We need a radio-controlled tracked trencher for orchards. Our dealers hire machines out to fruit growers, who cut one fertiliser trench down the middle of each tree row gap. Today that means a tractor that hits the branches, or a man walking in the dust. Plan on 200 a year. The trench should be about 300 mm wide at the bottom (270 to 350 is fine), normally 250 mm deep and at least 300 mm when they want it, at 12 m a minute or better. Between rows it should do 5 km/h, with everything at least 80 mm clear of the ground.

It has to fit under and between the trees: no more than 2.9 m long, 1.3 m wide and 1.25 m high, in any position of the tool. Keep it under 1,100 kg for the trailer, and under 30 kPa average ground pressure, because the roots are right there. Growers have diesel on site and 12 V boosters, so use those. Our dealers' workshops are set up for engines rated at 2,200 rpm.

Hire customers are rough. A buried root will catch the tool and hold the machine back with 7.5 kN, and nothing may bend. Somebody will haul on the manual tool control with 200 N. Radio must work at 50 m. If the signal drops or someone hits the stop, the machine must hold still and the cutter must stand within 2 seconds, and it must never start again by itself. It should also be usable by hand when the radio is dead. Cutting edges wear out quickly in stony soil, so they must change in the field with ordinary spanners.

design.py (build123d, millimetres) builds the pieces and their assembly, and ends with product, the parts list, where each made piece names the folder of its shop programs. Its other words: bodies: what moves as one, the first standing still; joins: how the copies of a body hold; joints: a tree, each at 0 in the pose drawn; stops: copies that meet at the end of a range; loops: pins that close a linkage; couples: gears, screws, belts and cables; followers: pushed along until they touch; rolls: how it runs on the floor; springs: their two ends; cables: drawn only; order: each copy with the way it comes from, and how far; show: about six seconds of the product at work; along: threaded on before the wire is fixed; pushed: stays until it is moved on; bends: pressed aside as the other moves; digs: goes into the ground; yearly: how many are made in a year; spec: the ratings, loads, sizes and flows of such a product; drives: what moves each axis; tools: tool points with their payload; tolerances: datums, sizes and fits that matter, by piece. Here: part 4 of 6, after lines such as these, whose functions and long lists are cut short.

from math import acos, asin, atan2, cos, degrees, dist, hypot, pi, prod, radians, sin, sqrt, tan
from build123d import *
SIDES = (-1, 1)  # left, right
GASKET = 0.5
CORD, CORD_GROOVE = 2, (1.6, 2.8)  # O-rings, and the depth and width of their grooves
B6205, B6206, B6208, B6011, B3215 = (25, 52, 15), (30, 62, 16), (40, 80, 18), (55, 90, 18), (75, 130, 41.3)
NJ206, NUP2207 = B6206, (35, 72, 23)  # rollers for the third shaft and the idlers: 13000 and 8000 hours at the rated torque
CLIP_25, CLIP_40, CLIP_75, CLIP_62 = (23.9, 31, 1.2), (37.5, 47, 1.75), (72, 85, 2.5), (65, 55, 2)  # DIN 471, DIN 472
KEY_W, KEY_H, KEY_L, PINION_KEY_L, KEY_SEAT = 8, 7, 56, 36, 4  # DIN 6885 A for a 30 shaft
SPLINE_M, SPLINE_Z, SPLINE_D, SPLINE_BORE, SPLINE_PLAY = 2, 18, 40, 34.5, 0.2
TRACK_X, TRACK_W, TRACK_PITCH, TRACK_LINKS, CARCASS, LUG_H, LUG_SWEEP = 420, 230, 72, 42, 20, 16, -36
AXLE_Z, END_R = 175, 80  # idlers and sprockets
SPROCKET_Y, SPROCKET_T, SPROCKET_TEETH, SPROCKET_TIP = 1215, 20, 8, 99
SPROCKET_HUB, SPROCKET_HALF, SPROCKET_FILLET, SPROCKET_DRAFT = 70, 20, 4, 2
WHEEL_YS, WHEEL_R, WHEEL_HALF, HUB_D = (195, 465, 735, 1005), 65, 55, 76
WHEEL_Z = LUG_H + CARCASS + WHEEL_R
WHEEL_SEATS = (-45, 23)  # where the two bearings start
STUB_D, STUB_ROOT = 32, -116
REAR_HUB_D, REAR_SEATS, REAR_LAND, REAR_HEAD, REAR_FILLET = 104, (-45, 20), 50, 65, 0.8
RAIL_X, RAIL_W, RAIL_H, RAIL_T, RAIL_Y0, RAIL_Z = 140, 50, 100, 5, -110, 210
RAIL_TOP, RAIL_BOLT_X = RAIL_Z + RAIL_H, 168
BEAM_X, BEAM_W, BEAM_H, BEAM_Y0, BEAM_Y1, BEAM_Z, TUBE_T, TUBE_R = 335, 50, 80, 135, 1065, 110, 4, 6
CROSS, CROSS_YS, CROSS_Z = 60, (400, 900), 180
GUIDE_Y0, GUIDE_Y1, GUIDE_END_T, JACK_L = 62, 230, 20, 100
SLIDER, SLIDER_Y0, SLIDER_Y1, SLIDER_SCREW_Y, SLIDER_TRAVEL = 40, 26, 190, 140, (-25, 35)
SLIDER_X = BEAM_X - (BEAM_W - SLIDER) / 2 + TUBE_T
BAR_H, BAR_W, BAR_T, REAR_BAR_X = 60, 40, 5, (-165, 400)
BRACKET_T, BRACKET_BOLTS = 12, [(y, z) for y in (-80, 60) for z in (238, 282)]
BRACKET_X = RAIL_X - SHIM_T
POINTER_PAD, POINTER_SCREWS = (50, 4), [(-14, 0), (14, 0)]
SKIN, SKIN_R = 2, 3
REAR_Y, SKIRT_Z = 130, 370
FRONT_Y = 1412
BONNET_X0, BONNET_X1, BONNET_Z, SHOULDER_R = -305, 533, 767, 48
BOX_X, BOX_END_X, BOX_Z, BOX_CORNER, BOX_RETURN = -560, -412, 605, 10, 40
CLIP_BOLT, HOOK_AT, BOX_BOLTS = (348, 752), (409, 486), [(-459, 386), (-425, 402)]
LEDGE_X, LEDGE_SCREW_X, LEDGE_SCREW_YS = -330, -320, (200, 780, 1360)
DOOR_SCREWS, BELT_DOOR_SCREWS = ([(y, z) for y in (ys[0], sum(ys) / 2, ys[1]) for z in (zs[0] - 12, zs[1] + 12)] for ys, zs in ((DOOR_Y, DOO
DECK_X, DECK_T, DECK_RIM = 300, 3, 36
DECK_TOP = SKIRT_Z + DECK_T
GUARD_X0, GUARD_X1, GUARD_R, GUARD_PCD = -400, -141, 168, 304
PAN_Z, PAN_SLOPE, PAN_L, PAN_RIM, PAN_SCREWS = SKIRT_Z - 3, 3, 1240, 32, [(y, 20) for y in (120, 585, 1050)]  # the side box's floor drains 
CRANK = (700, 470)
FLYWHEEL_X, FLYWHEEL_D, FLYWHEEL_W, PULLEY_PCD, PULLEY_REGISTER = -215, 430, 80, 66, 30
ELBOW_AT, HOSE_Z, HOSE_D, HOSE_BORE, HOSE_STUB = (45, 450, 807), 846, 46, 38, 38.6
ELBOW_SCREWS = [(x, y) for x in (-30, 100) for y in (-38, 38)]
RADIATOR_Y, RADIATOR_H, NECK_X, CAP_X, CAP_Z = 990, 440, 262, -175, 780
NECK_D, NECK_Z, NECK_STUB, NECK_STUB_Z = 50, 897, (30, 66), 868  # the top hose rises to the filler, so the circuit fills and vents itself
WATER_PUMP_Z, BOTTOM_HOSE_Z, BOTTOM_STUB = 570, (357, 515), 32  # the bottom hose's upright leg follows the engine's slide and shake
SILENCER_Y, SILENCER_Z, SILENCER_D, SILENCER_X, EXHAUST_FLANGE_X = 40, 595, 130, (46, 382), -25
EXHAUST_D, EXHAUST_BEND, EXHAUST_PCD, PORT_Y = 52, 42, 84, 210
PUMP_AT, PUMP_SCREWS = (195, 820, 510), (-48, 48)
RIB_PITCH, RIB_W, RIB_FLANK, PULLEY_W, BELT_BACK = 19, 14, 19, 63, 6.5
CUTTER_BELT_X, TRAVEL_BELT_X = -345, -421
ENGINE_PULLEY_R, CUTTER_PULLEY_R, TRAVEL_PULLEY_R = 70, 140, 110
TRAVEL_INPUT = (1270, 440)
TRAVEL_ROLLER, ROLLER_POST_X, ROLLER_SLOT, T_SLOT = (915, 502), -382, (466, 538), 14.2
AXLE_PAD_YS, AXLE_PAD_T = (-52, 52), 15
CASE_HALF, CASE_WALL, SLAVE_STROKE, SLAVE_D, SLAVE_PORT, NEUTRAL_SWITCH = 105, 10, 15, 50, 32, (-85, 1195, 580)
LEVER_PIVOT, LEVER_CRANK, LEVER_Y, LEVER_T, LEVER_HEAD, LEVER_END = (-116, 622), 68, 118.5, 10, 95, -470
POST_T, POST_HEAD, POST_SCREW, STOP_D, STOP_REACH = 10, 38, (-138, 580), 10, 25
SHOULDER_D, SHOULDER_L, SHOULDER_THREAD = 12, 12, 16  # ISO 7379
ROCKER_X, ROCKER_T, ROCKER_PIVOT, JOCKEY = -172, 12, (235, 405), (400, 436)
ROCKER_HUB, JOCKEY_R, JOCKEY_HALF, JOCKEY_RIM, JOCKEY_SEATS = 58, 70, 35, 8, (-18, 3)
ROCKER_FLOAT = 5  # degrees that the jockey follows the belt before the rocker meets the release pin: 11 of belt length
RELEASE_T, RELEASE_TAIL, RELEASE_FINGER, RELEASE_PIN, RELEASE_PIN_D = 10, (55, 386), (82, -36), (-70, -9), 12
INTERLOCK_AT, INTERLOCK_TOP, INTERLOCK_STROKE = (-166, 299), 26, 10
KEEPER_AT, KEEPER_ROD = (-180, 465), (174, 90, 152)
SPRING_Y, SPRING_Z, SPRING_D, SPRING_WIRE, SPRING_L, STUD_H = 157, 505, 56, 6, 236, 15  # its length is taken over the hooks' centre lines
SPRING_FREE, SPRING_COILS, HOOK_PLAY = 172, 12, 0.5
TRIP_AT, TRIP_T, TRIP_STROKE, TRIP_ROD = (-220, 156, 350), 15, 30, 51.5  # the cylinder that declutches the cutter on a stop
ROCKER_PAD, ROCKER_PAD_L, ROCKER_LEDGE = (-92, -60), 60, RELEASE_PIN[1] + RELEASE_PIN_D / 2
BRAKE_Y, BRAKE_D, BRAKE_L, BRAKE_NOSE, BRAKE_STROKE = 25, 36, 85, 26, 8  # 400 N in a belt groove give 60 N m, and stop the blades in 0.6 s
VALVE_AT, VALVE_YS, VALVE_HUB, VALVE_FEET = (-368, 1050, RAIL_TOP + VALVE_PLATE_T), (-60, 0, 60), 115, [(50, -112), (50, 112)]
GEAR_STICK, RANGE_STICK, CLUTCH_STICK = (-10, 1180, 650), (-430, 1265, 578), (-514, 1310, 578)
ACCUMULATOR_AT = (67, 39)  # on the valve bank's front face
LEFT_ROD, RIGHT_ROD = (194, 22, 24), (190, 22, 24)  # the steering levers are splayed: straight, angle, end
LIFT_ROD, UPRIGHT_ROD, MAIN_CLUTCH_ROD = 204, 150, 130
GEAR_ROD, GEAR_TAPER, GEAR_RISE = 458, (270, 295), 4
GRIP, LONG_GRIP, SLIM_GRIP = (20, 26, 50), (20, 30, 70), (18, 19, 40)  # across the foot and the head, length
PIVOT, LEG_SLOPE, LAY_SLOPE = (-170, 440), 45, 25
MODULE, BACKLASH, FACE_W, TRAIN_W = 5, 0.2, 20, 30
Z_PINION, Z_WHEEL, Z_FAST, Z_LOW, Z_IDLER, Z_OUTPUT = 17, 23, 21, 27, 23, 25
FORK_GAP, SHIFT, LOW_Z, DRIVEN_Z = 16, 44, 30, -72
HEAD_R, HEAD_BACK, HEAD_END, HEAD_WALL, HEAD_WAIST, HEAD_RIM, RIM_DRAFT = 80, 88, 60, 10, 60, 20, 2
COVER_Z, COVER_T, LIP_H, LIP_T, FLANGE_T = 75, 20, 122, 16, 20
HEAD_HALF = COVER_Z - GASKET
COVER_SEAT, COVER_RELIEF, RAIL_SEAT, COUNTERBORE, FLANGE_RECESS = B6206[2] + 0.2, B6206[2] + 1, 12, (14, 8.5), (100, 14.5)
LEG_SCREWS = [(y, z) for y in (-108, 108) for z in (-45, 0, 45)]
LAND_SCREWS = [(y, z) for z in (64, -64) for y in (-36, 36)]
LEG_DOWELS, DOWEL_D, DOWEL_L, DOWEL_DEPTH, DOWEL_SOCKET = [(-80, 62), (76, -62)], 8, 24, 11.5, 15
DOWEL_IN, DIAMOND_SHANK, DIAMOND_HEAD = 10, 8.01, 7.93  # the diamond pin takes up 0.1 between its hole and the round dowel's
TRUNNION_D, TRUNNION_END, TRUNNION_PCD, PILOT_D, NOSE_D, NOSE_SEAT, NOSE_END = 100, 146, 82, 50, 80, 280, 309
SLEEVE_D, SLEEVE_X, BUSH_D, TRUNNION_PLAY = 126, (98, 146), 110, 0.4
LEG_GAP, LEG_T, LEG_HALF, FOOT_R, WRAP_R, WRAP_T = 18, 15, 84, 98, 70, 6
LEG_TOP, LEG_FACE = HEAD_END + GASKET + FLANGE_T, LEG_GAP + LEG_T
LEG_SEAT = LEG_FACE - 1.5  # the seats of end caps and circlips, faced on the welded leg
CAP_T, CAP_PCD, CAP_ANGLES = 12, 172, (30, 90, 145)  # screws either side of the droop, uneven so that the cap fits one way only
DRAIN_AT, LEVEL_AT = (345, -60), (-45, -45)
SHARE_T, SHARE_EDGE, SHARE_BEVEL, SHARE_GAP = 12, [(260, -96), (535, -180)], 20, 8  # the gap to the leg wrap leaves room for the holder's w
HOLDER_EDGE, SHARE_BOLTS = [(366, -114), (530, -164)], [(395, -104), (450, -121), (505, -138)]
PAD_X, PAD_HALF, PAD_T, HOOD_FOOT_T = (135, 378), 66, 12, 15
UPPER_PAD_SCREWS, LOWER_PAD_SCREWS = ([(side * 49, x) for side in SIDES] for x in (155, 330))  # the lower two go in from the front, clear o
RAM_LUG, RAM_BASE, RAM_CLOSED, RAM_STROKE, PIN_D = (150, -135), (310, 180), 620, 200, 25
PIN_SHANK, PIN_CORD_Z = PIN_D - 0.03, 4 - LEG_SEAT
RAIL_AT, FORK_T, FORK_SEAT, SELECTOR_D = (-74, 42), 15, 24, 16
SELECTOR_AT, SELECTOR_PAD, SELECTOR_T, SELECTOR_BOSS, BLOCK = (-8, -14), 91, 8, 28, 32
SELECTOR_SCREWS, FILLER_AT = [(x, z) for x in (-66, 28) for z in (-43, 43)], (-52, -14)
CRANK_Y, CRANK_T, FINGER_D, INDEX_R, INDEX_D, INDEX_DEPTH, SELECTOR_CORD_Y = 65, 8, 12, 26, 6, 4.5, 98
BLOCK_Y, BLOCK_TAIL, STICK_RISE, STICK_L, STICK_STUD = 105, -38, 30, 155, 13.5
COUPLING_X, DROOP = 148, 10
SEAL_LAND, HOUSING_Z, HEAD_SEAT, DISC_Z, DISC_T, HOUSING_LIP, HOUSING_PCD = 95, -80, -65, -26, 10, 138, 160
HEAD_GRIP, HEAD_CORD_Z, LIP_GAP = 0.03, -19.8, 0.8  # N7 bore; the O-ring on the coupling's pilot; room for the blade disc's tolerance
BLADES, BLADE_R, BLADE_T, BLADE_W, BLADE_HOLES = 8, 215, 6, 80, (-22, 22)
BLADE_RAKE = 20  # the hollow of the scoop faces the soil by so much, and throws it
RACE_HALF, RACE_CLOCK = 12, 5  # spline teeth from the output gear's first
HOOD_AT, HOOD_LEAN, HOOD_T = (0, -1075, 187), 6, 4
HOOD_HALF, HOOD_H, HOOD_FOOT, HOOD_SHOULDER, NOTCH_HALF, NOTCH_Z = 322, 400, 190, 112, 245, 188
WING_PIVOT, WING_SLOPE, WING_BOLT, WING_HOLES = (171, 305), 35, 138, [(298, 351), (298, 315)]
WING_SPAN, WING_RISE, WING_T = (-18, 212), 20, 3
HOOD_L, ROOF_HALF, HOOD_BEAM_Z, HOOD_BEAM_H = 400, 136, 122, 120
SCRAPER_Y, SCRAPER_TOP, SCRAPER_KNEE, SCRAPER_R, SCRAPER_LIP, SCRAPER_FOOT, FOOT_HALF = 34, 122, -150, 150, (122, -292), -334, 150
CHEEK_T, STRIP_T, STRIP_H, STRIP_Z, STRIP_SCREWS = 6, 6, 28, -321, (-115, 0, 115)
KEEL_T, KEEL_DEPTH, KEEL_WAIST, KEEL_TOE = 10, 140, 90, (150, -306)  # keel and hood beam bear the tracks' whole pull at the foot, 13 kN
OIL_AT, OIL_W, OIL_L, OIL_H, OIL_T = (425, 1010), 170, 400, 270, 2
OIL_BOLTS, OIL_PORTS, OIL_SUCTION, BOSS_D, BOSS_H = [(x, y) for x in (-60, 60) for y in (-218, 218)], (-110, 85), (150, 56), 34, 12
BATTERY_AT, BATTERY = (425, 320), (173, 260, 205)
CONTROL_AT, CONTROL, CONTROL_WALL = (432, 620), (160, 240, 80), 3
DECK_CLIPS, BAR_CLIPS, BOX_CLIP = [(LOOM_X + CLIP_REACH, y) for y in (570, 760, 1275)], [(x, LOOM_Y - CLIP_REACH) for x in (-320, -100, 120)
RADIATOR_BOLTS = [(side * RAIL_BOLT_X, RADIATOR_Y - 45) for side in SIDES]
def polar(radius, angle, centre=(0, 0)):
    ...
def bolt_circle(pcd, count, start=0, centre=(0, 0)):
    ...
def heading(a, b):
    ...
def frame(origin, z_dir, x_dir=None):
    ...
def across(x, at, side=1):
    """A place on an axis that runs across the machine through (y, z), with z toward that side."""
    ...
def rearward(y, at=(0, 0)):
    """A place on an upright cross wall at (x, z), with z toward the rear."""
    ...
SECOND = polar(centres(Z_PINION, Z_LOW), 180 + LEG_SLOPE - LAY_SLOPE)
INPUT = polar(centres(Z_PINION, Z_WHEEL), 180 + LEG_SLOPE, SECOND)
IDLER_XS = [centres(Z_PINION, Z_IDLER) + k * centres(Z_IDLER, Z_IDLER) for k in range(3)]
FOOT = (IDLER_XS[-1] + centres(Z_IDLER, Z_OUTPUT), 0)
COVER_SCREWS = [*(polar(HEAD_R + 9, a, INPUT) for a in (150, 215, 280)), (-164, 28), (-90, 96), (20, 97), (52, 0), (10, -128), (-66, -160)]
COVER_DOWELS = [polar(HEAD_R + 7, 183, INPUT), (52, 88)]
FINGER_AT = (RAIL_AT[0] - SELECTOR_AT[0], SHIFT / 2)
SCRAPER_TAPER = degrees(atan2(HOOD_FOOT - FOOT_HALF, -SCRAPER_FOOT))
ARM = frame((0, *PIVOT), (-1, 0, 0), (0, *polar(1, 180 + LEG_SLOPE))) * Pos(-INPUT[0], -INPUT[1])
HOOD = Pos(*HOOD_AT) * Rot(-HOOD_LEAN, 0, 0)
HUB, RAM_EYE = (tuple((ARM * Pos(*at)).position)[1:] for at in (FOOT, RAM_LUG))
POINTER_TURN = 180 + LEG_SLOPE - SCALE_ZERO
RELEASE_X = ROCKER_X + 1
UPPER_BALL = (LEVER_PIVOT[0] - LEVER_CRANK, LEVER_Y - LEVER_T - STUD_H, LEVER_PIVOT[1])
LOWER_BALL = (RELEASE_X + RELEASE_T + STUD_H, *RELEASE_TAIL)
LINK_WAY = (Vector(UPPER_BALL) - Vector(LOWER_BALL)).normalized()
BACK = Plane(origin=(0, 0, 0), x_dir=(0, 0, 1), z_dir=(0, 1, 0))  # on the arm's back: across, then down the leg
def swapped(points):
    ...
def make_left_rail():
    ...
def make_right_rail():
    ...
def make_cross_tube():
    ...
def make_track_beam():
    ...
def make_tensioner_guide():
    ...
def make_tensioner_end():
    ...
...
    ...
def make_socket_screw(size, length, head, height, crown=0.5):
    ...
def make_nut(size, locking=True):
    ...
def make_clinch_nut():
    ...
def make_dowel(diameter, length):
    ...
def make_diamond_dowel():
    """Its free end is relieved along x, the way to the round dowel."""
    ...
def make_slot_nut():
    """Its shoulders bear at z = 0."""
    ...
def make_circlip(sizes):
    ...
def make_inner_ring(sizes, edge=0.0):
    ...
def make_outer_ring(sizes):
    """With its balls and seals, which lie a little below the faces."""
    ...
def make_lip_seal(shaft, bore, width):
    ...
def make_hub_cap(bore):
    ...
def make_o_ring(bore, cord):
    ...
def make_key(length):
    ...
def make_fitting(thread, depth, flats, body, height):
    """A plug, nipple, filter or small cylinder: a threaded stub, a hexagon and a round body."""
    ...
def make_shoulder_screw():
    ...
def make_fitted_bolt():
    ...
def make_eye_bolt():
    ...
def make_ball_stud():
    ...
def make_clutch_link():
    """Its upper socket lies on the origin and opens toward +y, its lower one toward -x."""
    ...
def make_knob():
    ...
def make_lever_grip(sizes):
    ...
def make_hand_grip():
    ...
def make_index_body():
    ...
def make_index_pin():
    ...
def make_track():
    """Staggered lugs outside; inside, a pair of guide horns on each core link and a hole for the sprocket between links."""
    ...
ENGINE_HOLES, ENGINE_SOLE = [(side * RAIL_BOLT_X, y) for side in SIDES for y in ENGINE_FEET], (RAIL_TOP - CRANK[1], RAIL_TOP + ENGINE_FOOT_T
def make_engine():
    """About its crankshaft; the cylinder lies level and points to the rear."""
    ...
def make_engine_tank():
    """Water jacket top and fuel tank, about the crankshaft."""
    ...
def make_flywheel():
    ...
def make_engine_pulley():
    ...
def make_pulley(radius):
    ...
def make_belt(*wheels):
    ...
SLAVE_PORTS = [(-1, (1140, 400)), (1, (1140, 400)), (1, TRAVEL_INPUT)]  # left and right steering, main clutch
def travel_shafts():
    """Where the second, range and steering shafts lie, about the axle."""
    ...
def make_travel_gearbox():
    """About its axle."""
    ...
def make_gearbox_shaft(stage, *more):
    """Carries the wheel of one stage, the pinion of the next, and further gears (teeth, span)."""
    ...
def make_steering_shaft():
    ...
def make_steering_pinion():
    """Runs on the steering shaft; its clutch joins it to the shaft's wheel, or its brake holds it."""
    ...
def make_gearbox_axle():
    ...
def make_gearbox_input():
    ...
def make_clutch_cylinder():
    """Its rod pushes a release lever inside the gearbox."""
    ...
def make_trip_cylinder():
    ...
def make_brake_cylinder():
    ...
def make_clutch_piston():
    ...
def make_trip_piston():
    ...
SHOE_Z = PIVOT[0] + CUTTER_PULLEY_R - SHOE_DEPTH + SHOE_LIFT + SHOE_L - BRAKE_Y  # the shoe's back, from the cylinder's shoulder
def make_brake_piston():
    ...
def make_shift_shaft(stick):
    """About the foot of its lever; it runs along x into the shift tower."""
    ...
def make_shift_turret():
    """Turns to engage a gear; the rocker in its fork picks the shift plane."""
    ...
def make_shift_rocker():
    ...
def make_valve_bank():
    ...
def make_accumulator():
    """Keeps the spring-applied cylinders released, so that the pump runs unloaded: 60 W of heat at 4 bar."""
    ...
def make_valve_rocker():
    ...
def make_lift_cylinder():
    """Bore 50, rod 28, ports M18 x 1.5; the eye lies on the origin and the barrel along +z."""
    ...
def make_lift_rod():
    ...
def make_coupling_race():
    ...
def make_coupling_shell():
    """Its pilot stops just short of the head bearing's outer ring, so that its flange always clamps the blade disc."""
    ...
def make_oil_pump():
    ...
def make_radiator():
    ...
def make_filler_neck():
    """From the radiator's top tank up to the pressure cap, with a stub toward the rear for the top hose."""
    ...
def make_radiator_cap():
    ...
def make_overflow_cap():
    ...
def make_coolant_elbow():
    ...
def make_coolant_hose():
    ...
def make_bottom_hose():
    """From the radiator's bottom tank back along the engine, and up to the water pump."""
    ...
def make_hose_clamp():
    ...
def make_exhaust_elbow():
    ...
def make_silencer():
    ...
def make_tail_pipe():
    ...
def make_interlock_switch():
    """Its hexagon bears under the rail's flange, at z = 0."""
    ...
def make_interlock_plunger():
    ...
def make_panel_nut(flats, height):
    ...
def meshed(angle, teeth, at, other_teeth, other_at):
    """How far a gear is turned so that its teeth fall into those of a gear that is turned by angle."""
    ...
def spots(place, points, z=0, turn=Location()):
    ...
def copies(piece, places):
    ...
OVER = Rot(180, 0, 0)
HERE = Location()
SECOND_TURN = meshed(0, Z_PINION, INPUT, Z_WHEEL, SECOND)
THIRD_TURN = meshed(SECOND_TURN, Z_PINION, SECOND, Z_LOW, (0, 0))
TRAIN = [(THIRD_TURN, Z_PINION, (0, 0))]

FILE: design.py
for teeth, centre in [*((Z_IDLER, (x, 0)) for x in IDLER_XS), (Z_OUTPUT, FOOT)]:
    TRAIN.append((meshed(*TRAIN[-1], teeth, centre), teeth, centre))
ON_INPUT, ON_SECOND = ARM * Pos(*INPUT), ARM * Pos(*SECOND) * Rot(0, 0, SECOND_TURN)
ON_THIRD, *ON_IDLERS, ON_OUTPUT = (ARM * Pos(*at) * Rot(0, 0, turn) for turn, _, at in TRAIN)
ON_BACK, ON_END = ARM * BACK.location, ARM * Plane.YZ.location
ON_SELECTOR = ON_BACK * Pos(*SELECTOR_AT[::-1])
ON_BLOCK = ON_SELECTOR * Pos(0, 0, BLOCK_Y + BLOCK / 2)
ON_FORK = ARM * Pos(*RAIL_AT, LOW_Z - (FORK_GAP + FORK_T) / 2) * Rot(0, 0, heading(RAIL_AT, SECOND))
ON_CAPS = [frame((0, *HUB), (side, 0, 0), (0, side, 0)) for side in SIDES]
ON_SPIGOTS = [at * SPIGOT for at in ON_CAPS]
ON_RACES = ON_OUTPUT * Rot(0, 0, RACE_CLOCK * 360 / SPLINE_Z)
ON_HEADS = [at * Rot(0, 0, heading((0, 0), tuple(Plane(at.inverse() * ON_RACES).x_dir))) for at in ON_SPIGOTS]
OUTWARD_BLADES = [[at * Rot(0, 0, k * 360 / BLADES) * Pos(BLADE_R, 0, DISC_Z + DISC_T) for k in range(0, BLADES, 2)] for at in ON_HEADS]
INWARD_BLADES = [[at * Rot(0, 0, k * 360 / BLADES) * Pos(BLADE_R, 0, DISC_Z + DISC_T + BLADE_T) * OVER for k in range(1, BLADES, 2)] for at in ON_HEADS]
BLADE_BOLTS = [at * Rot(0, 0, k * 360 / BLADES) * Pos(BLADE_R, y, DISC_Z) for at in ON_HEADS for k in range(BLADES) for y in BLADE_HOLES]
SHAFT_BEARINGS = [*(at * OVER * Pos(0, 0, COVER_Z) for at in (ON_INPUT, ON_SECOND)), ON_INPUT * Pos(0, 0, NOSE_SEAT), ON_SECOND * Pos(0, 0, COVER_Z)]
THIRD_BEARINGS = [ON_THIRD * turn * Pos(0, 0, COVER_Z) for turn in (HERE, OVER)]
ON_WHEELS = [across(side * TRACK_X, (y, WHEEL_Z), side) for side in SIDES for y in WHEEL_YS] + [across(side * TRACK_X, (0, AXLE_Z), side) for side in SIDES]
ON_ROAD_WHEELS, ON_REAR_WHEELS = ON_WHEELS[:-2], ON_WHEELS[-2:]
WHEEL_BEARINGS = [at * Pos(0, 0, z) for at in ON_ROAD_WHEELS for z in WHEEL_SEATS]
REAR_BEARINGS = [at * Pos(0, 0, z) for at in ON_REAR_WHEELS for z in REAR_SEATS]
ON_SPROCKETS = [across(side * TRACK_X, (SPROCKET_Y, AXLE_Z), side) for side in SIDES]
ON_GUIDE_ENDS = [frame((side * BEAM_X, GUIDE_Y1, AXLE_Z), (0, 1, 0), (1, 0, 0)) for side in SIDES]
ON_GUIDE_SLOTS = [across(side * (BEAM_X - BEAM_W / 2), (SLIDER_SCREW_Y, AXLE_Z), -side) for side in SIDES]
ON_SLEEVES = [frame((side * SLEEVE_X[0], *PIVOT), (side, 0, 0), (0, *polar(1, 125))) for side in SIDES]
ON_PINS = [across(0, RAM_BASE, -1), across(0, RAM_EYE, -1)]
RAM_WAY = (0, *polar(1, heading(RAM_BASE, RAM_EYE)))
ON_ENGINE, ON_GEARBOX = Pos(0, *CRANK), Pos(0, SPROCKET_Y, AXLE_Z)
ON_FLYWHEEL, ON_JOCKEY = across(FLYWHEEL_X, CRANK, -1), across(CUTTER_BELT_X, JOCKEY, -1)
ON_ROLLER, ON_ROCKER = across(TRAVEL_BELT_X, TRAVEL_ROLLER, -1), across(ROCKER_X, ROCKER_PIVOT, -1)
ROLLER_BEARINGS = [at * Pos(0, 0, z) for at in (ON_JOCKEY, ON_ROLLER) for z in JOCKEY_SEATS]
ON_PULLEYS = [ON_INPUT * Pos(0, 0, KEY_ZS[1]), across(TRAVEL_BELT_X, TRAVEL_INPUT, -1)]
ON_TRAVEL_SHAFTS = [ON_GEARBOX * across(0, at) for at in travel_shafts()]
ON_SLAVES = [across(side * CASE_HALF, at, side) for side, at in SLAVE_PORTS]
ON_TRIP, ON_BRAKE = Pos(*TRIP_AT) * OVER * Rot(0, 0, 90), rearward(BRAKE_Y, (CUTTER_BELT_X, PIVOT[1])) * OVER
ON_SILENCER = Pos(EXHAUST_FLANGE_X, SILENCER_Y, SILENCER_Z)
ENGINE_BOLTS = [(x, CRANK[0] + y) for x, y in ENGINE_HOLES]
ON_POINTER = ON_INPUT * Rot(0, 0, POINTER_TURN) * OVER * Pos(0, 0, TRUNNION_END + POINTER_PAD[1])

ON_RELEASE, ON_INTERLOCK = across(RELEASE_X, ROCKER_PIVOT), Pos(*INTERLOCK_AT, RAIL_TOP - RAIL_T)
GEARBOX_BOLTS = [(side * RAIL_BOLT_X, SPROCKET_Y + y) for side in SIDES for y in AXLE_PAD_YS]
BAR_BOLTS = [(side * RAIL_BOLT_X, FRONT_Y - 22) for side in SIDES]
ON_VALVES = [Pos(*VALVE_AT) * Pos(0, y, VALVE_HUB) for y in VALVE_YS]
ON_VALVE_RODS = [at * Pos(0, 0, 19) * Rot(0, 0, turn) for at, turn in zip(ON_VALVES, (0, 180, 0))]
ON_UPRIGHTS = [Pos(*stick) * Pos(0, 0, 4) for stick in (RANGE_STICK, CLUTCH_STICK)]
ON_GEAR_ROCKER = Pos(*GEAR_STICK) * Rot(0, GEAR_RISE, 0)
ON_GEAR_ROD = ON_GEAR_ROCKER * across(-6, (0, 0), -1)
BENT_TIPS = [at * frame(lever_line(*sizes) @ 1, lever_line(*sizes) % 1) for at, sizes in zip(ON_VALVE_RODS[1:], (LEFT_ROD, RIGHT_ROD))]
HOOD_BOLTS = [(side * x, z) for side in SIDES for x, z in WING_BOLTS]
ON_OIL, ON_BATTERY, ON_CONTROL = Pos(*OIL_AT, DECK_TOP + DECK_T), Pos(*BATTERY_AT, DECK_TOP), Pos(*CONTROL_AT, DECK_TOP)
ON_BOSSES = [*(ON_OIL * Pos(0, y, OIL_H) for y in OIL_PORTS), ON_OIL * across(-OIL_W / 2, OIL_SUCTION, -1)]
LEDGE_SCREWS = [(LEDGE_SCREW_X, y) for y in LEDGE_SCREW_YS]
DOWEL_PAIRS = [spots(place, pair, z, Rot(0, 0, heading(*pair)) * turn)
               for place, pair, z, turn in ((ARM, COVER_DOWELS, HEAD_HALF - DOWEL_IN, HERE), (ARM, COVER_DOWELS, DOWEL_IN - HEAD_HALF, OVER),
                                            (ON_END, LEG_DOWELS, HEAD_END - DOWEL_IN, HERE))]
ON_DOORS = [across(BONNET_X1, at) for at in DOOR_SCREWS] + [across(BOX_X, at, -1) for at in BELT_DOOR_SCREWS]
ON_PAN_SCREWS = [across(BOX_X, on_pan(*at), -1) for at in PAN_SCREWS]
ON_PULLEY_COVER = across(GUARD_X0, PIVOT, -1)
COAX_CLIPS = [rearward(REAR_Y + SKIN, CLIP_BOLT) * Rot(0, 180, 0), Pos(*BOX_CLIP, BOX_Z - SKIN) * Rot(0, 180, 0)]
LOOM_CLIPS = spots(HERE, DECK_CLIPS, DECK_TOP, Rot(0, 0, -90)) + spots(HERE, BAR_CLIPS, SKIRT_Z, Rot(0, 0, 180))

if __name__ == "__main__":
    m6x12, m8x16, m8x20, m10x25, m12x30, m12x35 = (make_hex_bolt(*size) for size in ((6, 12), (8, 16), (8, 20), (10, 25), (12, 30), (12, 35)))
    nut8, nut10, nut12 = (make_nut(size) for size in (8, 10, 12))
    clip25, clip40, clinch_nut, dowel = make_circlip(CLIP_25), make_circlip(CLIP_40), make_clinch_nut(), make_dowel(DOWEL_D, DOWEL_L)
    inner6205, outer6205, button6 = make_inner_ring(B6205), make_outer_ring(B6205), make_socket_screw(6, 12, 10.5, 3.3, 2.8)
    oil_plug = make_fitting(10, 8, 14, 12, 6)
    assembly = Compound(children=[
        frame((-RAIL_X, 0, RAIL_Z + RAIL_H / 2), (-1, 0, 0), (0, 0, 1)) * make_left_rail(),  # Left rail-1
        frame((RAIL_X, 0, RAIL_Z + RAIL_H / 2), (1, 0, 0), (0, 0, -1)) * make_right_rail(),  # Right rail-1
        *copies(make_cross_tube(), [Pos(0, y, CROSS_Z) for y in CROSS_YS]),  # Cross tube
        *copies(make_track_beam(), [Pos(side * BEAM_X, 0, BEAM_Z) for side in SIDES]),  # Track beam
        *copies(make_tensioner_guide(), [Pos(side * BEAM_X, 0, AXLE_Z) * Rot(0, 90 - side * 90, 0) for side in SIDES]),  # Tensioner guide
        *copies(make_tensioner_end(), ON_GUIDE_ENDS),  # Tensioner end
        *copies(make_tensioner_slider(), [Pos(side * SLIDER_X, 0, AXLE_Z) for side in SIDES]),  # Tensioner slider
        *copies(make_hex_bolt(16, JACK_L), [at * Pos(0, 0, SLIDER_Y1 + JACK_L - GUIDE_Y1) for at in ON_GUIDE_ENDS]),  # Tensioner screw
        *copies(make_nut(16, False), [at * Pos(0, 0, GUIDE_END_T) for at in ON_GUIDE_ENDS]),  # Tensioner lock nut
        *copies(ring(13, 24, 2.5), ON_GUIDE_SLOTS),  # Slider washer
        *copies(m12x30, [at * Pos(0, 0, 2.5) for at in ON_GUIDE_SLOTS]),  # Slider screw
        frame((0, REAR_Y, RAIL_TOP + BAR_H / 2), (0, 1, 0), (1, 0, 0)) * make_rear_bar(),  # Rear bar-1
        rearward(FRONT_Y, (0, RAIL_TOP + BAR_H / 2)) * make_front_bar(),  # Front bar-1
        *copies(m12x35, spots(HERE, BAR_BOLTS, RAIL_TOP - RAIL_T, OVER)),  # Front bar bolt
        *copies(nut12, spots(HERE, BAR_BOLTS, RAIL_TOP + BAR_T)),  # Front bar nut
        *copies(make_ram_lug(), [across(x, RAM_BASE) for x in (-LEG_SEAT, LEG_SEAT - BRACKET_T)]),  # Ram lug
        Pos(*VALVE_AT[:2], RAIL_TOP) * make_valve_plate(),  # Valve plate-1
        *copies(make_stub_axle(), ON_ROAD_WHEELS),  # Stub axle
        *copies(make_road_wheel(), ON_ROAD_WHEELS),  # Road wheel
        *copies(make_idler_wheel(), ON_REAR_WHEELS),  # Idler wheel
        *copies(inner6205, WHEEL_BEARINGS),  # Wheel bearing inner ring
        *copies(outer6205, WHEEL_BEARINGS),  # Wheel bearing outer ring
        *copies(make_wheel_spacer(), [at * Pos(0, 0, B6205[2]) for at in WHEEL_BEARINGS[::2]]),  # Wheel spacer
        *copies(make_lip_seal(STUB_D, B6205[1], 7), [at * Pos(0, 0, 1 - WHEEL_HALF) for at in ON_ROAD_WHEELS]),  # Wheel seal
        *copies(clip25, [at * Pos(0, 0, WHEEL_SEATS[1] + B6205[2]) for at in ON_ROAD_WHEELS]),  # Wheel circlip
        *copies(make_hub_cap(B6205[1]), [at * Pos(0, 0, WHEEL_HALF - 9) for at in ON_ROAD_WHEELS]),  # Hub cap
        *copies(make_idler_axle(), ON_REAR_WHEELS),  # Idler axle
        *copies(make_inner_ring(B6208, 1), REAR_BEARINGS),  # Idler wheel bearing inner ring
        *copies(make_outer_ring(B6208), REAR_BEARINGS),  # Idler wheel bearing outer ring
        *copies(make_idler_wheel_spacer(), [at * Pos(0, 0, B6208[2]) for at in REAR_BEARINGS[::2]]),  # Idler wheel spacer
        *copies(make_lip_seal(REAR_LAND, B6208[1], 8), [at * Pos(0, 0, 1 - WHEEL_HALF) for at in ON_REAR_WHEELS]),  # Idler wheel seal
        *copies(clip40, [at * Pos(0, 0, B6208[2]) for at in REAR_BEARINGS[1::2]]),  # Idler wheel circlip
        *copies(make_hub_cap(B6208[1]), [at * Pos(0, 0, WHEEL_HALF - 9) for at in ON_REAR_WHEELS]),  # Idler hub cap
        *copies(make_sprocket(), ON_SPROCKETS),  # Sprocket
        *copies(ring(21, 50, 6), [at * Pos(0, 0, SPROCKET_HALF) for at in ON_SPROCKETS]),  # Sprocket washer
        *copies(make_nut(20), [at * Pos(0, 0, SPROCKET_HALF + 6) for at in ON_SPROCKETS]),  # Sprocket nut
        *copies(make_track(), [across(side * TRACK_X, (0, 0)) for side in SIDES]),  # Track

        ON_GEARBOX * make_travel_gearbox(),  # Travel gearbox-1
        *copies(make_gearbox_axle(), ON_SPROCKETS),  # Gearbox axle
        ON_PULLEYS[1] * make_gearbox_input(),  # Gearbox input-1
        Pos(*RANGE_STICK) * make_shift_shaft(RANGE_STICK),  # Range spindle-1
        Pos(*CLUTCH_STICK) * make_shift_shaft(CLUTCH_STICK),  # Clutch spindle-1
        Pos(*GEAR_STICK) * make_shift_turret(),  # Shift turret-1
        ON_GEAR_ROCKER * make_shift_rocker(),  # Shift rocker-1
        ON_TRAVEL_SHAFTS[0] * make_gearbox_shaft(0, (30, (-88, -70)), (22, (47, 65))),  # Gearbox second shaft-1
        ON_TRAVEL_SHAFTS[1] * make_gearbox_shaft(1, (24, (-67, -49))),  # Gearbox range shaft-1
        ON_TRAVEL_SHAFTS[2] * make_steering_shaft(),  # Gearbox steering shaft-1
        *copies(make_steering_pinion(), [ON_TRAVEL_SHAFTS[2] * turn for turn in (OVER, HERE)]),  # Gearbox steering pinion
        *copies(make_clutch_cylinder(), ON_SLAVES),  # Clutch cylinder
        *copies(make_clutch_piston(), ON_SLAVES),  # Clutch piston
        *copies(m12x35, spots(HERE, GEARBOX_BOLTS, RAIL_Z - AXLE_PAD_T, OVER)),  # Gearbox bolt
        *copies(nut12, spots(HERE, GEARBOX_BOLTS, RAIL_Z + RAIL_T)),  # Gearbox nut

        ON_ENGINE * make_engine(),  # Engine-1
        ON_ENGINE * make_engine_tank(),  # Engine tank-1
        ON_FLYWHEEL * make_flywheel(),  # Flywheel-1
        *copies(make_socket_screw(16, 35, 24, 16), spots(HERE, ENGINE_BOLTS, RAIL_TOP - RAIL_T - 3, OVER)),  # Engine bolt
        *copies(ring(17, 30, 3), spots(HERE, ENGINE_BOLTS, RAIL_TOP - RAIL_T, OVER)),  # Engine washer
        ON_FLYWHEEL * Pos(0, 0, FLYWHEEL_W) * make_engine_pulley(),  # Engine pulley-1
        *copies(m12x35, spots(ON_FLYWHEEL, bolt_circle(PULLEY_PCD, 3), FLYWHEEL_W + 15)),  # Flywheel screw
        ON_PULLEYS[0] * make_pulley(CUTTER_PULLEY_R),  # Cutter pulley-1
        ON_PULLEYS[1] * make_pulley(TRAVEL_PULLEY_R),  # Travel pulley-1
        *copies(make_key(KEY_L), ON_PULLEYS),  # Key
        ON_INPUT * Pos(0, 0, KEY_ZS[0]) * make_key(PINION_KEY_L),  # Pinion key-1
        *copies(ring(10.5, 45, 5), [at * Pos(0, 0, PULLEY_W / 2) for at in ON_PULLEYS]),  # Pulley washer
        *copies(m10x25, [at * Pos(0, 0, PULLEY_W / 2 + 5) for at in ON_PULLEYS]),  # Pulley screw
        across(CUTTER_BELT_X, (0, 0)) * make_belt((*PIVOT, CUTTER_PULLEY_R), (*JOCKEY, -JOCKEY_R - BELT_BACK), (*CRANK, ENGINE_PULLEY_R)),  # Cutter belt-1
        across(TRAVEL_BELT_X, (0, 0)) * make_belt((*CRANK, ENGINE_PULLEY_R), (*TRAVEL_INPUT, TRAVEL_PULLEY_R), (*TRAVEL_ROLLER, -JOCKEY_R - BELT_BACK)),  # Travel belt-1
        across(ROLLER_POST_X, (TRAVEL_ROLLER[0], 0)) * make_roller_post(),  # Roller post-1
        ON_ROLLER * make_roller_axle(),  # Roller axle-1
        ON_ROLLER * Pos(0, 0, JOCKEY_SEATS[1] + B6205[2] + 5) * make_hex_bolt(12, 80),  # Roller bolt-1
        across(ROLLER_POST_X + POST_T, TRAVEL_ROLLER, -1) * make_slot_nut(),  # Slot nut-1
        Pos(0, RADIATOR_Y, RAIL_TOP) * make_radiator(),  # Radiator-1
        Pos(NECK_X, RADIATOR_Y, 0) * make_filler_neck(),  # Filler neck-1
        Pos(NECK_X, RADIATOR_Y, NECK_Z) * Rot(0, 0, 90) * make_radiator_cap(),  # Radiator cap-1
        Pos(CAP_X, RADIATOR_Y, CAP_Z) * make_overflow_cap(),  # Overflow cap-1
        *copies(make_hex_bolt(8, 30), spots(HERE, RADIATOR_BOLTS, RAIL_TOP + 12)),  # Radiator screw
        *copies(nut8, spots(HERE, RADIATOR_BOLTS, RAIL_TOP - RAIL_T, OVER)),  # Radiator nut
        Pos(*ELBOW_AT) * make_coolant_elbow(),  # Coolant elbow-1
        *copies(make_hex_bolt(8, 25), spots(Pos(*ELBOW_AT), ELBOW_SCREWS, 14)),  # Elbow screw
        Pos(*ELBOW_AT[:2], HOSE_Z) * make_coolant_hose(),  # Coolant hose-1
        Pos(NECK_X, 0, 0) * make_bottom_hose(),  # Bottom hose-1
        *copies(make_hose_clamp(), [across(ELBOW_AT[0] + 118, (ELBOW_AT[1], HOSE_Z)), rearward(RADIATOR_Y - NECK_STUB[0] - 4, (NECK_X, NECK_STUB_Z)),
                                    Pos(NECK_X, CRANK[0], BOTTOM_HOSE_Z[1] - 18), rearward(RADIATOR_Y - NECK_STUB[0] - 4, (NECK_X, BOTTOM_HOSE_Z[0]))]),  # Hose clamp
        ON_SILENCER * make_exhaust_elbow(),  # Exhaust elbow-1
        ON_SILENCER * across(0, (0, 0)) * make_silencer(),  # Silencer-1
        Pos(SILENCER_X[1] + 38, SILENCER_Y, SILENCER_Z) * make_tail_pipe(),  # Tail pipe-1
        *copies(m10x25, spots(rearward(PORT_Y - 10, (EXHAUST_FLANGE_X - EXHAUST_BEND, SILENCER_Z)), bolt_circle(EXHAUST_PCD, 2))),  # Exhaust screw
        *copies(make_hex_bolt(10, 20), spots(ON_SILENCER * across(10, (0, 0)), bolt_circle(EXHAUST_PCD, 3, 60))),  # Silencer screw

        rearward(REAR_Y) * make_lever_post(),  # Lever post-1
        across(LEVER_PIVOT[0] - 29, (REAR_Y, SKIRT_Z)) * make_post_gusset(),  # Post gusset-1
        rearward(LEVER_Y, LEVER_PIVOT) * make_clutch_lever_head(),  # Clutch lever head-1
        across(LEVER_PIVOT[0] - LEVER_HEAD, (LEVER_Y - LEVER_T / 2, LEVER_PIVOT[1]), -1) * make_clutch_lever_rod(),  # Clutch lever rod-1
        across(LEVER_END, (LEVER_Y - LEVER_T / 2, LEVER_PIVOT[1]), -1) * make_hand_grip(),  # Hand grip-1
        rearward(REAR_Y - POST_T, LEVER_PIVOT) * make_shoulder_screw(),  # Shoulder screw-1
        rearward(REAR_Y - POST_T, LEVER_PIVOT) * ring(SHOULDER_D + 0.1, 24, REAR_Y - POST_T - LEVER_Y),  # Lever shim-1
        rearward(LEVER_Y + LEVER_T, LEVER_PIVOT) * Pos(-STOP_REACH, 0) * make_dowel(STOP_D, 2 * LEVER_T),  # Lever stop pin-1
        *copies(make_ball_stud(), [frame(UPPER_BALL, (0, -1, 0)), frame(LOWER_BALL, (1, 0, 0))]),  # Ball stud
        frame(UPPER_BALL, LINK_WAY, Vector(0, 1, 0).cross(LINK_WAY)) * make_clutch_link(),  # Clutch link-1
        across(ROCKER_X + 12, ROCKER_PIVOT) * make_rocker_post(),  # Rocker post-1
        ON_ROCKER * make_rocker_pin(),  # Rocker pin-1
        ON_RELEASE * make_release_arm(),  # Release arm-1
        ON_RELEASE * Pos(*RELEASE_PIN, RELEASE_T - 24) * make_dowel(RELEASE_PIN_D, 24),  # Release pin-1
        ON_INTERLOCK * make_interlock_switch(),  # Interlock switch-1
        ON_INTERLOCK * make_interlock_plunger(),  # Interlock plunger-1
        ON_INTERLOCK * Pos(0, 0, RAIL_T) * make_nut(12, False),  # Interlock nut-1
        Pos(*KEEPER_AT, RAIL_TOP) * Rot(0, 0, 180) * make_belt_keeper(),  # Belt keeper-1
        across(ROCKER_X - ROCKER_T, ROCKER_PIVOT) * make_jockey_rocker(),  # Jockey rocker-1
        ON_ROCKER * make_rocker_hub(),  # Rocker hub-1
        across(ROCKER_X - ROCKER_HUB - 0.3, ROCKER_PIVOT, -1) * clip25,  # Rocker circlip-1
        ON_JOCKEY * make_jockey_axle(),  # Jockey axle-1
        *copies(make_jockey_roller(), [ON_JOCKEY, ON_ROLLER]),  # Jockey roller
        *copies(inner6205, ROLLER_BEARINGS),  # Jockey bearing inner ring
        *copies(outer6205, ROLLER_BEARINGS),  # Jockey bearing outer ring
        *copies(make_roller_spacer(), [at * Pos(0, 0, B6205[2]) for at in ROLLER_BEARINGS[::2]]),  # Roller spacer
        *copies(clip25, [at * Pos(0, 0, B6205[2]) for at in ROLLER_BEARINGS[1::2]]),  # Jockey circlip
        frame((SPRING_X, SPRING_Y, SPRING_Z), (0, 1, 0), (1, 0, 0)) * make_jockey_spring(),  # Jockey spring-1
        rearward(SPRING_Y - HOOK_PLAY, (SPRING_X, SPRING_Z)) * make_eye_bolt(),  # Eye bolt-1
        *copies(make_nut(8, False), [rearward(REAR_Y, (SPRING_X, SPRING_Z)) * OVER, rearward(REAR_Y - POST_T, (SPRING_X, SPRING_Z))]),  # Eye bolt nut
        across(ROCKER_X - ROCKER_PAD_L, ROCKER_PIVOT) * Rot(0, 0, -ROCKER_FLOAT) * make_rocker_pad(),  # Rocker pad-1
        Pos(*TRIP_AT) * make_trip_bracket(),  # Trip bracket-1
        ON_TRIP * make_trip_cylinder(),  # Trip cylinder-1
        ON_TRIP * make_trip_piston(),  # Trip piston-1
        rearward(BRAKE_Y) * make_brake_post(),  # Brake post-1
        ON_BRAKE * make_brake_cylinder(),  # Brake cylinder-1
        ON_BRAKE * make_brake_piston(),  # Brake piston-1
        ON_BRAKE * Pos(0, 0, -BRACKET_T) * OVER * make_panel_nut(34, 11),  # Brake nut-1
        ON_BRAKE * Pos(0, 0, SHOE_Z) * make_brake_shoe(),  # Brake shoe-1

        *copies(make_pivot_bracket(), [across(x, (0, 0)) for x in (-BRACKET_X, BRACKET_X - BRACKET_T)]),  # Pivot bracket
        *copies(make_bracket_shim(), [across(x, (0, 0)) for x in (-RAIL_X, BRACKET_X)]),  # Bracket shim
        *copies(make_pivot_sleeve(), ON_SLEEVES),  # Pivot sleeve
        *copies(make_pivot_bush(), ON_SLEEVES),  # Pivot bush
        *copies(make_fitting(6, 6, 8, 6.5, 11), [*(at * across(SLEEVE_D / 2, (0, 16)) for at in ON_SLEEVES), ON_ROCKER * across(-20, HUB_NIPPLE, -1)]),  # Grease nipple
        *copies(make_fitted_bolt(), [across(side * (BRACKET_X - BRACKET_T), at, -side) for side in SIDES for at in BRACKET_BOLTS]),  # Bracket bolt
        *copies(ring(13, 24, 2.5), [across(side * (RAIL_X + RAIL_T), at, side) for side in SIDES for at in BRACKET_BOLTS]),  # Bracket washer
        *copies(nut12, [across(side * (RAIL_X + RAIL_T + 2.5), at, side) for side in SIDES for at in BRACKET_BOLTS]),  # Bracket nut
        frame((0, *RAM_BASE), RAM_WAY, (1, 0, 0)) * make_lift_cylinder(),  # Lift cylinder-1
        frame((0, *RAM_EYE), RAM_WAY, (1, 0, 0)) * make_lift_rod(),  # Lift rod-1
        *copies(make_pin(), ON_PINS),  # Pin
        *copies(clip25, [at * turn * Pos(0, 0, LEG_SEAT + 0.2) for at in ON_IDLERS + ON_PINS for turn in (HERE, OVER)]),  # Pin circlip

        ARM * make_gear_head(),  # Gear head-1
        *copies(make_cover_gasket(), [ARM * Pos(0, 0, z) for z in (HEAD_HALF, -COVER_Z)]),  # Cover gasket
        ARM * Pos(0, 0, COVER_Z) * make_left_head_cover(),  # Left head cover-1
        ARM * Pos(0, 0, -COVER_Z) * make_right_head_cover(),  # Right head cover-1
        *copies(make_hex_bolt(8, 35), spots(ARM, COVER_SCREWS, COVER_Z + COVER_T) + spots(ARM, COVER_SCREWS, -COVER_Z - COVER_T, OVER)),  # Head cover screw
        *copies(dowel, [pair[0] for pair in DOWEL_PAIRS]),  # Dowel
        *copies(make_diamond_dowel(), [pair[1] for pair in DOWEL_PAIRS]),  # Diamond dowel
        ON_INPUT * make_left_trunnion(),  # Left trunnion-1
        ON_INPUT * make_right_trunnion(),  # Right trunnion-1
        ON_POINTER * make_depth_pointer(),  # Depth pointer-1
        *copies(m6x12, spots(ON_POINTER, POINTER_SCREWS, SKIN)),  # Pointer screw
        *copies(make_socket_screw(8, 25, 13, 8), spots(ON_INPUT, bolt_circle(TRUNNION_PCD, 6, 15), COVER_Z + COUNTERBORE[1], OVER)
                + spots(ON_INPUT, bolt_circle(TRUNNION_PCD, 6, 15), -COVER_Z - COUNTERBORE[1])),  # Trunnion screw
        *copies(make_inner_ring(B6206), SHAFT_BEARINGS),  # Shaft bearing inner ring
        *copies(make_outer_ring(B6206), SHAFT_BEARINGS),  # Shaft bearing outer ring
        *copies(make_inner_ring(NJ206), THIRD_BEARINGS),  # Third shaft bearing inner ring
        *copies(make_outer_ring(NJ206), THIRD_BEARINGS),  # Third shaft bearing outer ring
        ON_INPUT * make_input_shaft(),  # Input shaft-1
        ON_INPUT * make_input_pinion(),  # Input pinion-1
        ON_INPUT * Pos(0, 0, NOSE_SEAT + B6206[2]) * make_circlip(CLIP_62),  # Nose circlip-1
        ON_INPUT * Pos(0, 0, NOSE_SEAT + B6206[2]) * make_seal_sleeve(),  # Seal sleeve-1
        ON_INPUT * Pos(0, 0, NOSE_END - 1) * OVER * make_lip_seal(40, B6206[1], 7),  # Input seal-1
        ON_SECOND * make_second_shaft(),  # Second shaft-1
        *copies(clip40, [ON_SECOND * Pos(0, 0, z) for z in SECOND_CLIPS]),  # Second shaft circlip
        *copies(make_lay_gear(), [ON_SECOND * Pos(0, 0, DRIVEN_Z), ON_THIRD * Pos(0, 0, -LOW_Z - FACE_W)]),  # Lay gear
        *copies(make_thrust_spacer(), [at * turn * Pos(0, 0, -DRIVEN_Z) for at in (ON_SECOND, ON_THIRD) for turn in (OVER, HERE)]),  # Thrust spacer
        ON_SECOND * Pos(0, 0, LOW_Z) * make_cluster_gear(),  # Cluster gear-1
        ARM * Pos(*SECOND, LOW_Z - FORK_GAP - FACE_W) * Rot(0, 0, meshed(THIRD_TURN, Z_WHEEL, (0, 0), Z_FAST, SECOND)) * make_cluster_ring_gear(),  # Cluster ring gear-1
        ON_THIRD * make_third_shaft(),  # Third shaft-1
        ON_THIRD * Pos(0, 0, LOW_Z) * make_low_gear(),  # Low gear-1
        ON_THIRD * Pos(0, 0, -TRAIN_W / 2) * make_train_pinion(),  # Train pinion-1
        *copies(make_short_spacer(), [ON_THIRD * turn * Pos(0, 0, TRAIN_W / 2) for turn in (HERE, OVER)]),  # Short spacer
        *copies(make_long_spacer(), [ON_THIRD * turn * Pos(0, 0, LOW_Z + FACE_W) for turn in (HERE, OVER)]),  # Long spacer

        ARM * Pos(*RAIL_AT) * make_fork_rail(),  # Fork rail-1
        ON_FORK * make_shift_fork(),  # Shift fork-1
        ON_FORK * make_fork_sleeve(),  # Fork sleeve-1
        ON_BACK * Pos(0, 0, SELECTOR_PAD) * make_selector_gasket(),  # Selector gasket-1
        ON_BACK * Pos(0, 0, SELECTOR_PAD + GASKET) * make_selector_cover(),  # Selector cover-1

        *copies(m8x20, spots(ON_BACK, swapped(SELECTOR_SCREWS), SELECTOR_PAD + GASKET + SELECTOR_T)),  # Selector screw
        ON_BACK * Pos(*FILLER_AT[::-1], SELECTOR_PAD + GASKET + SELECTOR_T) * make_fitting(16, 8, 22, 21, 16),  # Filler plug-1
        ON_SELECTOR * make_selector_bush(),  # Selector bush-1
        ON_SELECTOR * make_selector_shaft(),  # Selector shaft-1
        ON_SELECTOR * Pos(0, 0, SELECTOR_CORD_Y) * make_o_ring(12.5, CORD),  # Selector O-ring-1
        ON_SELECTOR * Pos(0, 0, CRANK_Y) * make_selector_crank(),  # Selector crank-1
        ON_SELECTOR * Pos(*FINGER_AT[::-1], CRANK_Y + CRANK_T - 16) * make_dowel(FINGER_D, 16),  # Crank pin-1
        ON_BLOCK * make_selector_block(),  # Selector block-1
        ON_BLOCK * rearward(BLOCK / 2) * make_dowel(5, BLOCK),  # Cross pin-1
        ON_BLOCK * STICK_SEAT.location * make_selector_lever(),  # Selector lever-1
        ON_BLOCK * Pos(-INDEX_R, 0, BLOCK / 2) * make_index_body(),  # Index plunger body-1
        ON_BLOCK * Pos(-INDEX_R, 0, BLOCK / 2) * make_index_pin(),  # Index plunger pin-1

        ON_END * Pos(0, 0, HEAD_END) * make_leg_gasket(),  # Leg gasket-1
        ON_END * Pos(0, 0, HEAD_END + GASKET) * make_leg_flange(),  # Leg flange-1
        *copies(m12x35, spots(ON_END, LEG_SCREWS, LEG_TOP)),  # Leg screw
        *copies(make_hex_bolt(8, 35), spots(ON_END, LAND_SCREWS, LEG_TOP)),  # Leg side screw
        ARM * Pos(0, 0, LEG_GAP) * make_leg_plate(),  # Leg plate-1
        ARM * Pos(0, 0, -LEG_GAP) * make_right_leg_plate(),  # Right leg plate-1
        ARM * make_leg_wrap(),  # Leg wrap-1
        ARM * Pos(0, 0, -LEG_GAP) * make_share_holder(),  # Share holder-1
        ARM * make_leg_share(),  # Leg share-1
        *copies(make_hex_bolt(12, 40), spots(ARM, SHARE_BOLTS, -LEG_GAP, OVER)),  # Share bolt
        *copies(nut12, spots(ARM, SHARE_BOLTS, SHARE_T / 2)),  # Share nut
        *copies(oil_plug, [ARM * Pos(*DRAIN_AT) * turn * Pos(0, 0, LEG_FACE) for turn in (HERE, OVER)]),  # Drain plug
        ARM * Pos(*LEVEL_AT, -COVER_Z - COVER_T) * OVER * oil_plug,  # Level plug-1
        ON_BACK * Pos(0, 0, LEG_HALF) * make_leg_pad(),  # Leg pad-1
        *copies(make_idler_gear(), ON_IDLERS),  # Idler gear
        *copies(make_inner_ring(NUP2207), [at * Pos(0, 0, -NUP2207[2] / 2) for at in ON_IDLERS]),  # Idler bearing inner ring
        *copies(make_outer_ring(NUP2207), [at * Pos(0, 0, -NUP2207[2] / 2) for at in ON_IDLERS]),  # Idler bearing outer ring
        *copies(make_idler_spacer(), [at * turn for at in ON_IDLERS for turn in (HERE, OVER)]),  # Idler spacer
        *copies(make_idler_pin(), ON_IDLERS),  # Idler pin
        *copies(make_o_ring(21.5, CORD), [at * Pos(0, 0, PIN_CORD_Z) for at in ON_IDLERS]),  # Pin O-ring
        ON_OUTPUT * make_output_gear(),  # Output gear-1
        ON_OUTPUT * make_output_shaft(),  # Output shaft-1
        *copies(clip40, [ON_OUTPUT * Pos(0, 0, z) for z in OUTPUT_CLIPS[:2:-1] + OUTPUT_CLIPS[:3]]),  # Output circlip
        *copies(make_inner_ring(B6011), [at * Pos(0, 0, LEG_GAP) for at in ON_CAPS]),  # Output bearing inner ring
        *copies(make_outer_ring(B6011), [at * Pos(0, 0, LEG_GAP) for at in ON_CAPS]),  # Output bearing outer ring
        *copies(make_end_cap_gasket(), [at * Pos(0, 0, LEG_SEAT) for at in ON_CAPS]),  # End cap gasket
        *copies(make_end_cap(), ON_CAPS),  # End cap
        *copies(m10x25, [spot for at in ON_CAPS for spot in spots(at, cap_screws(), LEG_FACE + CAP_T)]),  # End cap screw
        *copies(make_inner_ring(B3215), [at * Pos(0, 0, HEAD_SEAT) for at in ON_HEADS]),  # Head bearing inner ring
        *copies(make_outer_ring(B3215), [at * Pos(0, 0, HEAD_SEAT) for at in ON_HEADS]),  # Head bearing outer ring
        *copies(make_circlip(CLIP_75), [at * Pos(0, 0, HEAD_SEAT + B3215[2]) for at in ON_HEADS]),  # Head circlip
        *copies(make_lip_seal(SEAL_LAND, 120, 12), [at * Pos(0, 0, HOUSING_Z + 1) for at in ON_HEADS]),  # Head seal
        *copies(make_head_housing(), ON_HEADS),  # Head housing
        *copies(make_blade_disc(), [at * Pos(0, 0, DISC_Z) for at in ON_HEADS]),  # Blade disc
        *copies(make_coupling_race(), [ON_RACES * Pos(0, 0, -side * COUPLING_X) for side in SIDES]),  # Coupling race
        *copies(make_o_ring(126, CORD), [at * Pos(0, 0, HEAD_CORD_Z) for at in ON_HEADS]),  # Head O-ring
        *copies(make_coupling_shell(), ON_HEADS),  # Coupling shell
        *copies(make_hex_bolt(10, 35), [spot for at in ON_HEADS for spot in spots(at, bolt_circle(HOUSING_PCD, 6), DISC_Z + DISC_T + 10)]),  # Coupling screw
        *copies(make_left_hand_blade(), [at * Rot(0, 0, BLADE_RAKE) for at in INWARD_BLADES[0] + OUTWARD_BLADES[1]]),  # Left hand blade
        *copies(make_right_hand_blade(), [at * Rot(0, 0, -BLADE_RAKE) for at in OUTWARD_BLADES[0] + INWARD_BLADES[1]]),  # Right hand blade
        *copies(m12x35, [at * Pos(0, 0, BLADE_T + DISC_T) for at in BLADE_BOLTS]),  # Blade bolt
        *copies(nut12, [at * OVER for at in BLADE_BOLTS]),  # Blade nut

        HOOD * rearward(HOOD_T) * make_hood_plate(),  # Hood plate-1
        HOOD * Pos(0, HOOD_L, ROOF_Z) * make_hood_roof(),  # Hood roof-1
        HOOD * Pos(0, HOOD_T, HOOD_BEAM_Z) * make_hood_beam(),  # Hood beam-1
        ON_BACK * Pos(0, 0, LEG_HALF + PAD_T) * make_hood_foot(),  # Hood foot-1
        *copies(m12x30, spots(ON_BACK, UPPER_PAD_SCREWS, LEG_HALF + PAD_T + HOOD_FOOT_T) + spots(ON_BACK, LOWER_PAD_SCREWS, LEG_HALF, OVER)),  # Hood screw
        *copies(make_hood_wing(), [HOOD * Pos(side * WING_PIVOT[0], (HOOD_L + HOOD_T) / 2, WING_PIVOT[1]) * Rot(0, 0, 90 - side * 90) * Rot(0, -WING_SLOPE, 0) for side in SIDES]),  # Hood wing
        *copies(make_wing_lug(), [HOOD * frame((side * WING_PIVOT[0], HOOD_L + STRIP_T * (side > 0), WING_PIVOT[1]), (0, -side, 0), (side, 0, 0)) for side in SIDES]),  # Wing lug
        *copies(ring(10.5, 20, 2), spots(HOOD * rearward(0), HOOD_BOLTS)),  # Wing washer
        *copies(m10x25, spots(HOOD * rearward(-2), HOOD_BOLTS) + spots(HOOD * rearward(HOOD_L + STRIP_T), HOOD_BOLTS[::2], 0, OVER)),  # Wing bolt
        *copies(nut10, spots(HOOD * rearward(HOOD_T + WING_T), HOOD_BOLTS, 0, OVER) + spots(HOOD * rearward(HOOD_L - WING_T), HOOD_BOLTS[::2])),  # Wing nut
        HOOD * make_trailing_plate(),  # Trailing plate-1
        HOOD * across(-KEEL_T / 2, (0, 0)) * make_trailing_keel(),  # Trailing keel-1
        HOOD * Pos(0, (SCRAPER_Y + HOOD_T) / 2, BRACE_Z) * make_trailing_brace(),  # Trailing brace-1
        *copies(make_trailing_cheek(), [HOOD * Pos(-HOOD_FOOT, 0, 0) * Rot(0, -SCRAPER_TAPER, 0) * across(0, (0, 0)), HOOD * CHEEK_PLANE.location]),  # Trailing cheek
        HOOD * rearward(SCRAPER_LIP[0], (0, STRIP_Z)) * make_foot_strip(),  # Foot strip-1
        *copies(make_socket_screw(8, 20, 14, 4.4, 3.7), [HOOD * rearward(SCRAPER_LIP[0] - STRIP_T, (x, STRIP_Z)) for x in STRIP_SCREWS]),  # Foot strip screw
        *copies(nut8, [HOOD * rearward(SCRAPER_LIP[0] + HOOD_T, (x, STRIP_Z)) * OVER for x in STRIP_SCREWS]),  # Foot strip nut

        Pos(*VALVE_AT) * make_valve_bank(),  # Valve bank-1
        Pos(*VALVE_AT) * rearward(100, ACCUMULATOR_AT) * OVER * make_accumulator(),  # Accumulator-1
        *copies(make_valve_rocker(), ON_VALVES),  # Valve rocker
        *copies(m8x20, spots(Pos(*VALVE_AT), VALVE_FEET, 12)),  # Valve screw
        ON_VALVE_RODS[0] * make_lift_lever(),  # Lift lever-1
        ON_VALVE_RODS[1] * make_left_steering_lever(),  # Left steering lever-1
        ON_VALVE_RODS[2] * make_right_steering_lever(),  # Right steering lever-1
        ON_UPRIGHTS[0] * make_upright_lever(),  # Upright lever-1
        ON_UPRIGHTS[1] * make_main_clutch_rod(),  # Main clutch rod-1
        ON_GEAR_ROD * make_gear_lever(),  # Gear lever-1
        ON_VALVE_RODS[0] * Pos(0, 0, LIFT_ROD) * make_lever_grip(SLIM_GRIP),  # Slim lever grip-1
        BENT_TIPS[0] * make_lever_grip(LONG_GRIP),  # Long lever grip-1
        *copies(make_lever_grip(GRIP), [BENT_TIPS[1], ON_UPRIGHTS[1] * Pos(0, 0, MAIN_CLUTCH_ROD)]),  # Lever grip
        *copies(make_knob(), [ON_UPRIGHTS[0] * Pos(0, 0, UPRIGHT_ROD), ON_GEAR_ROD * Pos(0, 0, GEAR_ROD), ON_BLOCK * STICK_SEAT.location * Pos(0, 0, STICK_L)]),  # Ball knob
        across(PUMP_AT[0], PUMP_AT[1:]) * make_oil_pump(),  # Oil pump-1
        *copies(m8x20, [across(PUMP_AT[0] + 10, (PUMP_AT[1], PUMP_AT[2] + z)) for z in PUMP_SCREWS]),  # Pump screw

        HERE * make_deck(),  # Deck-1
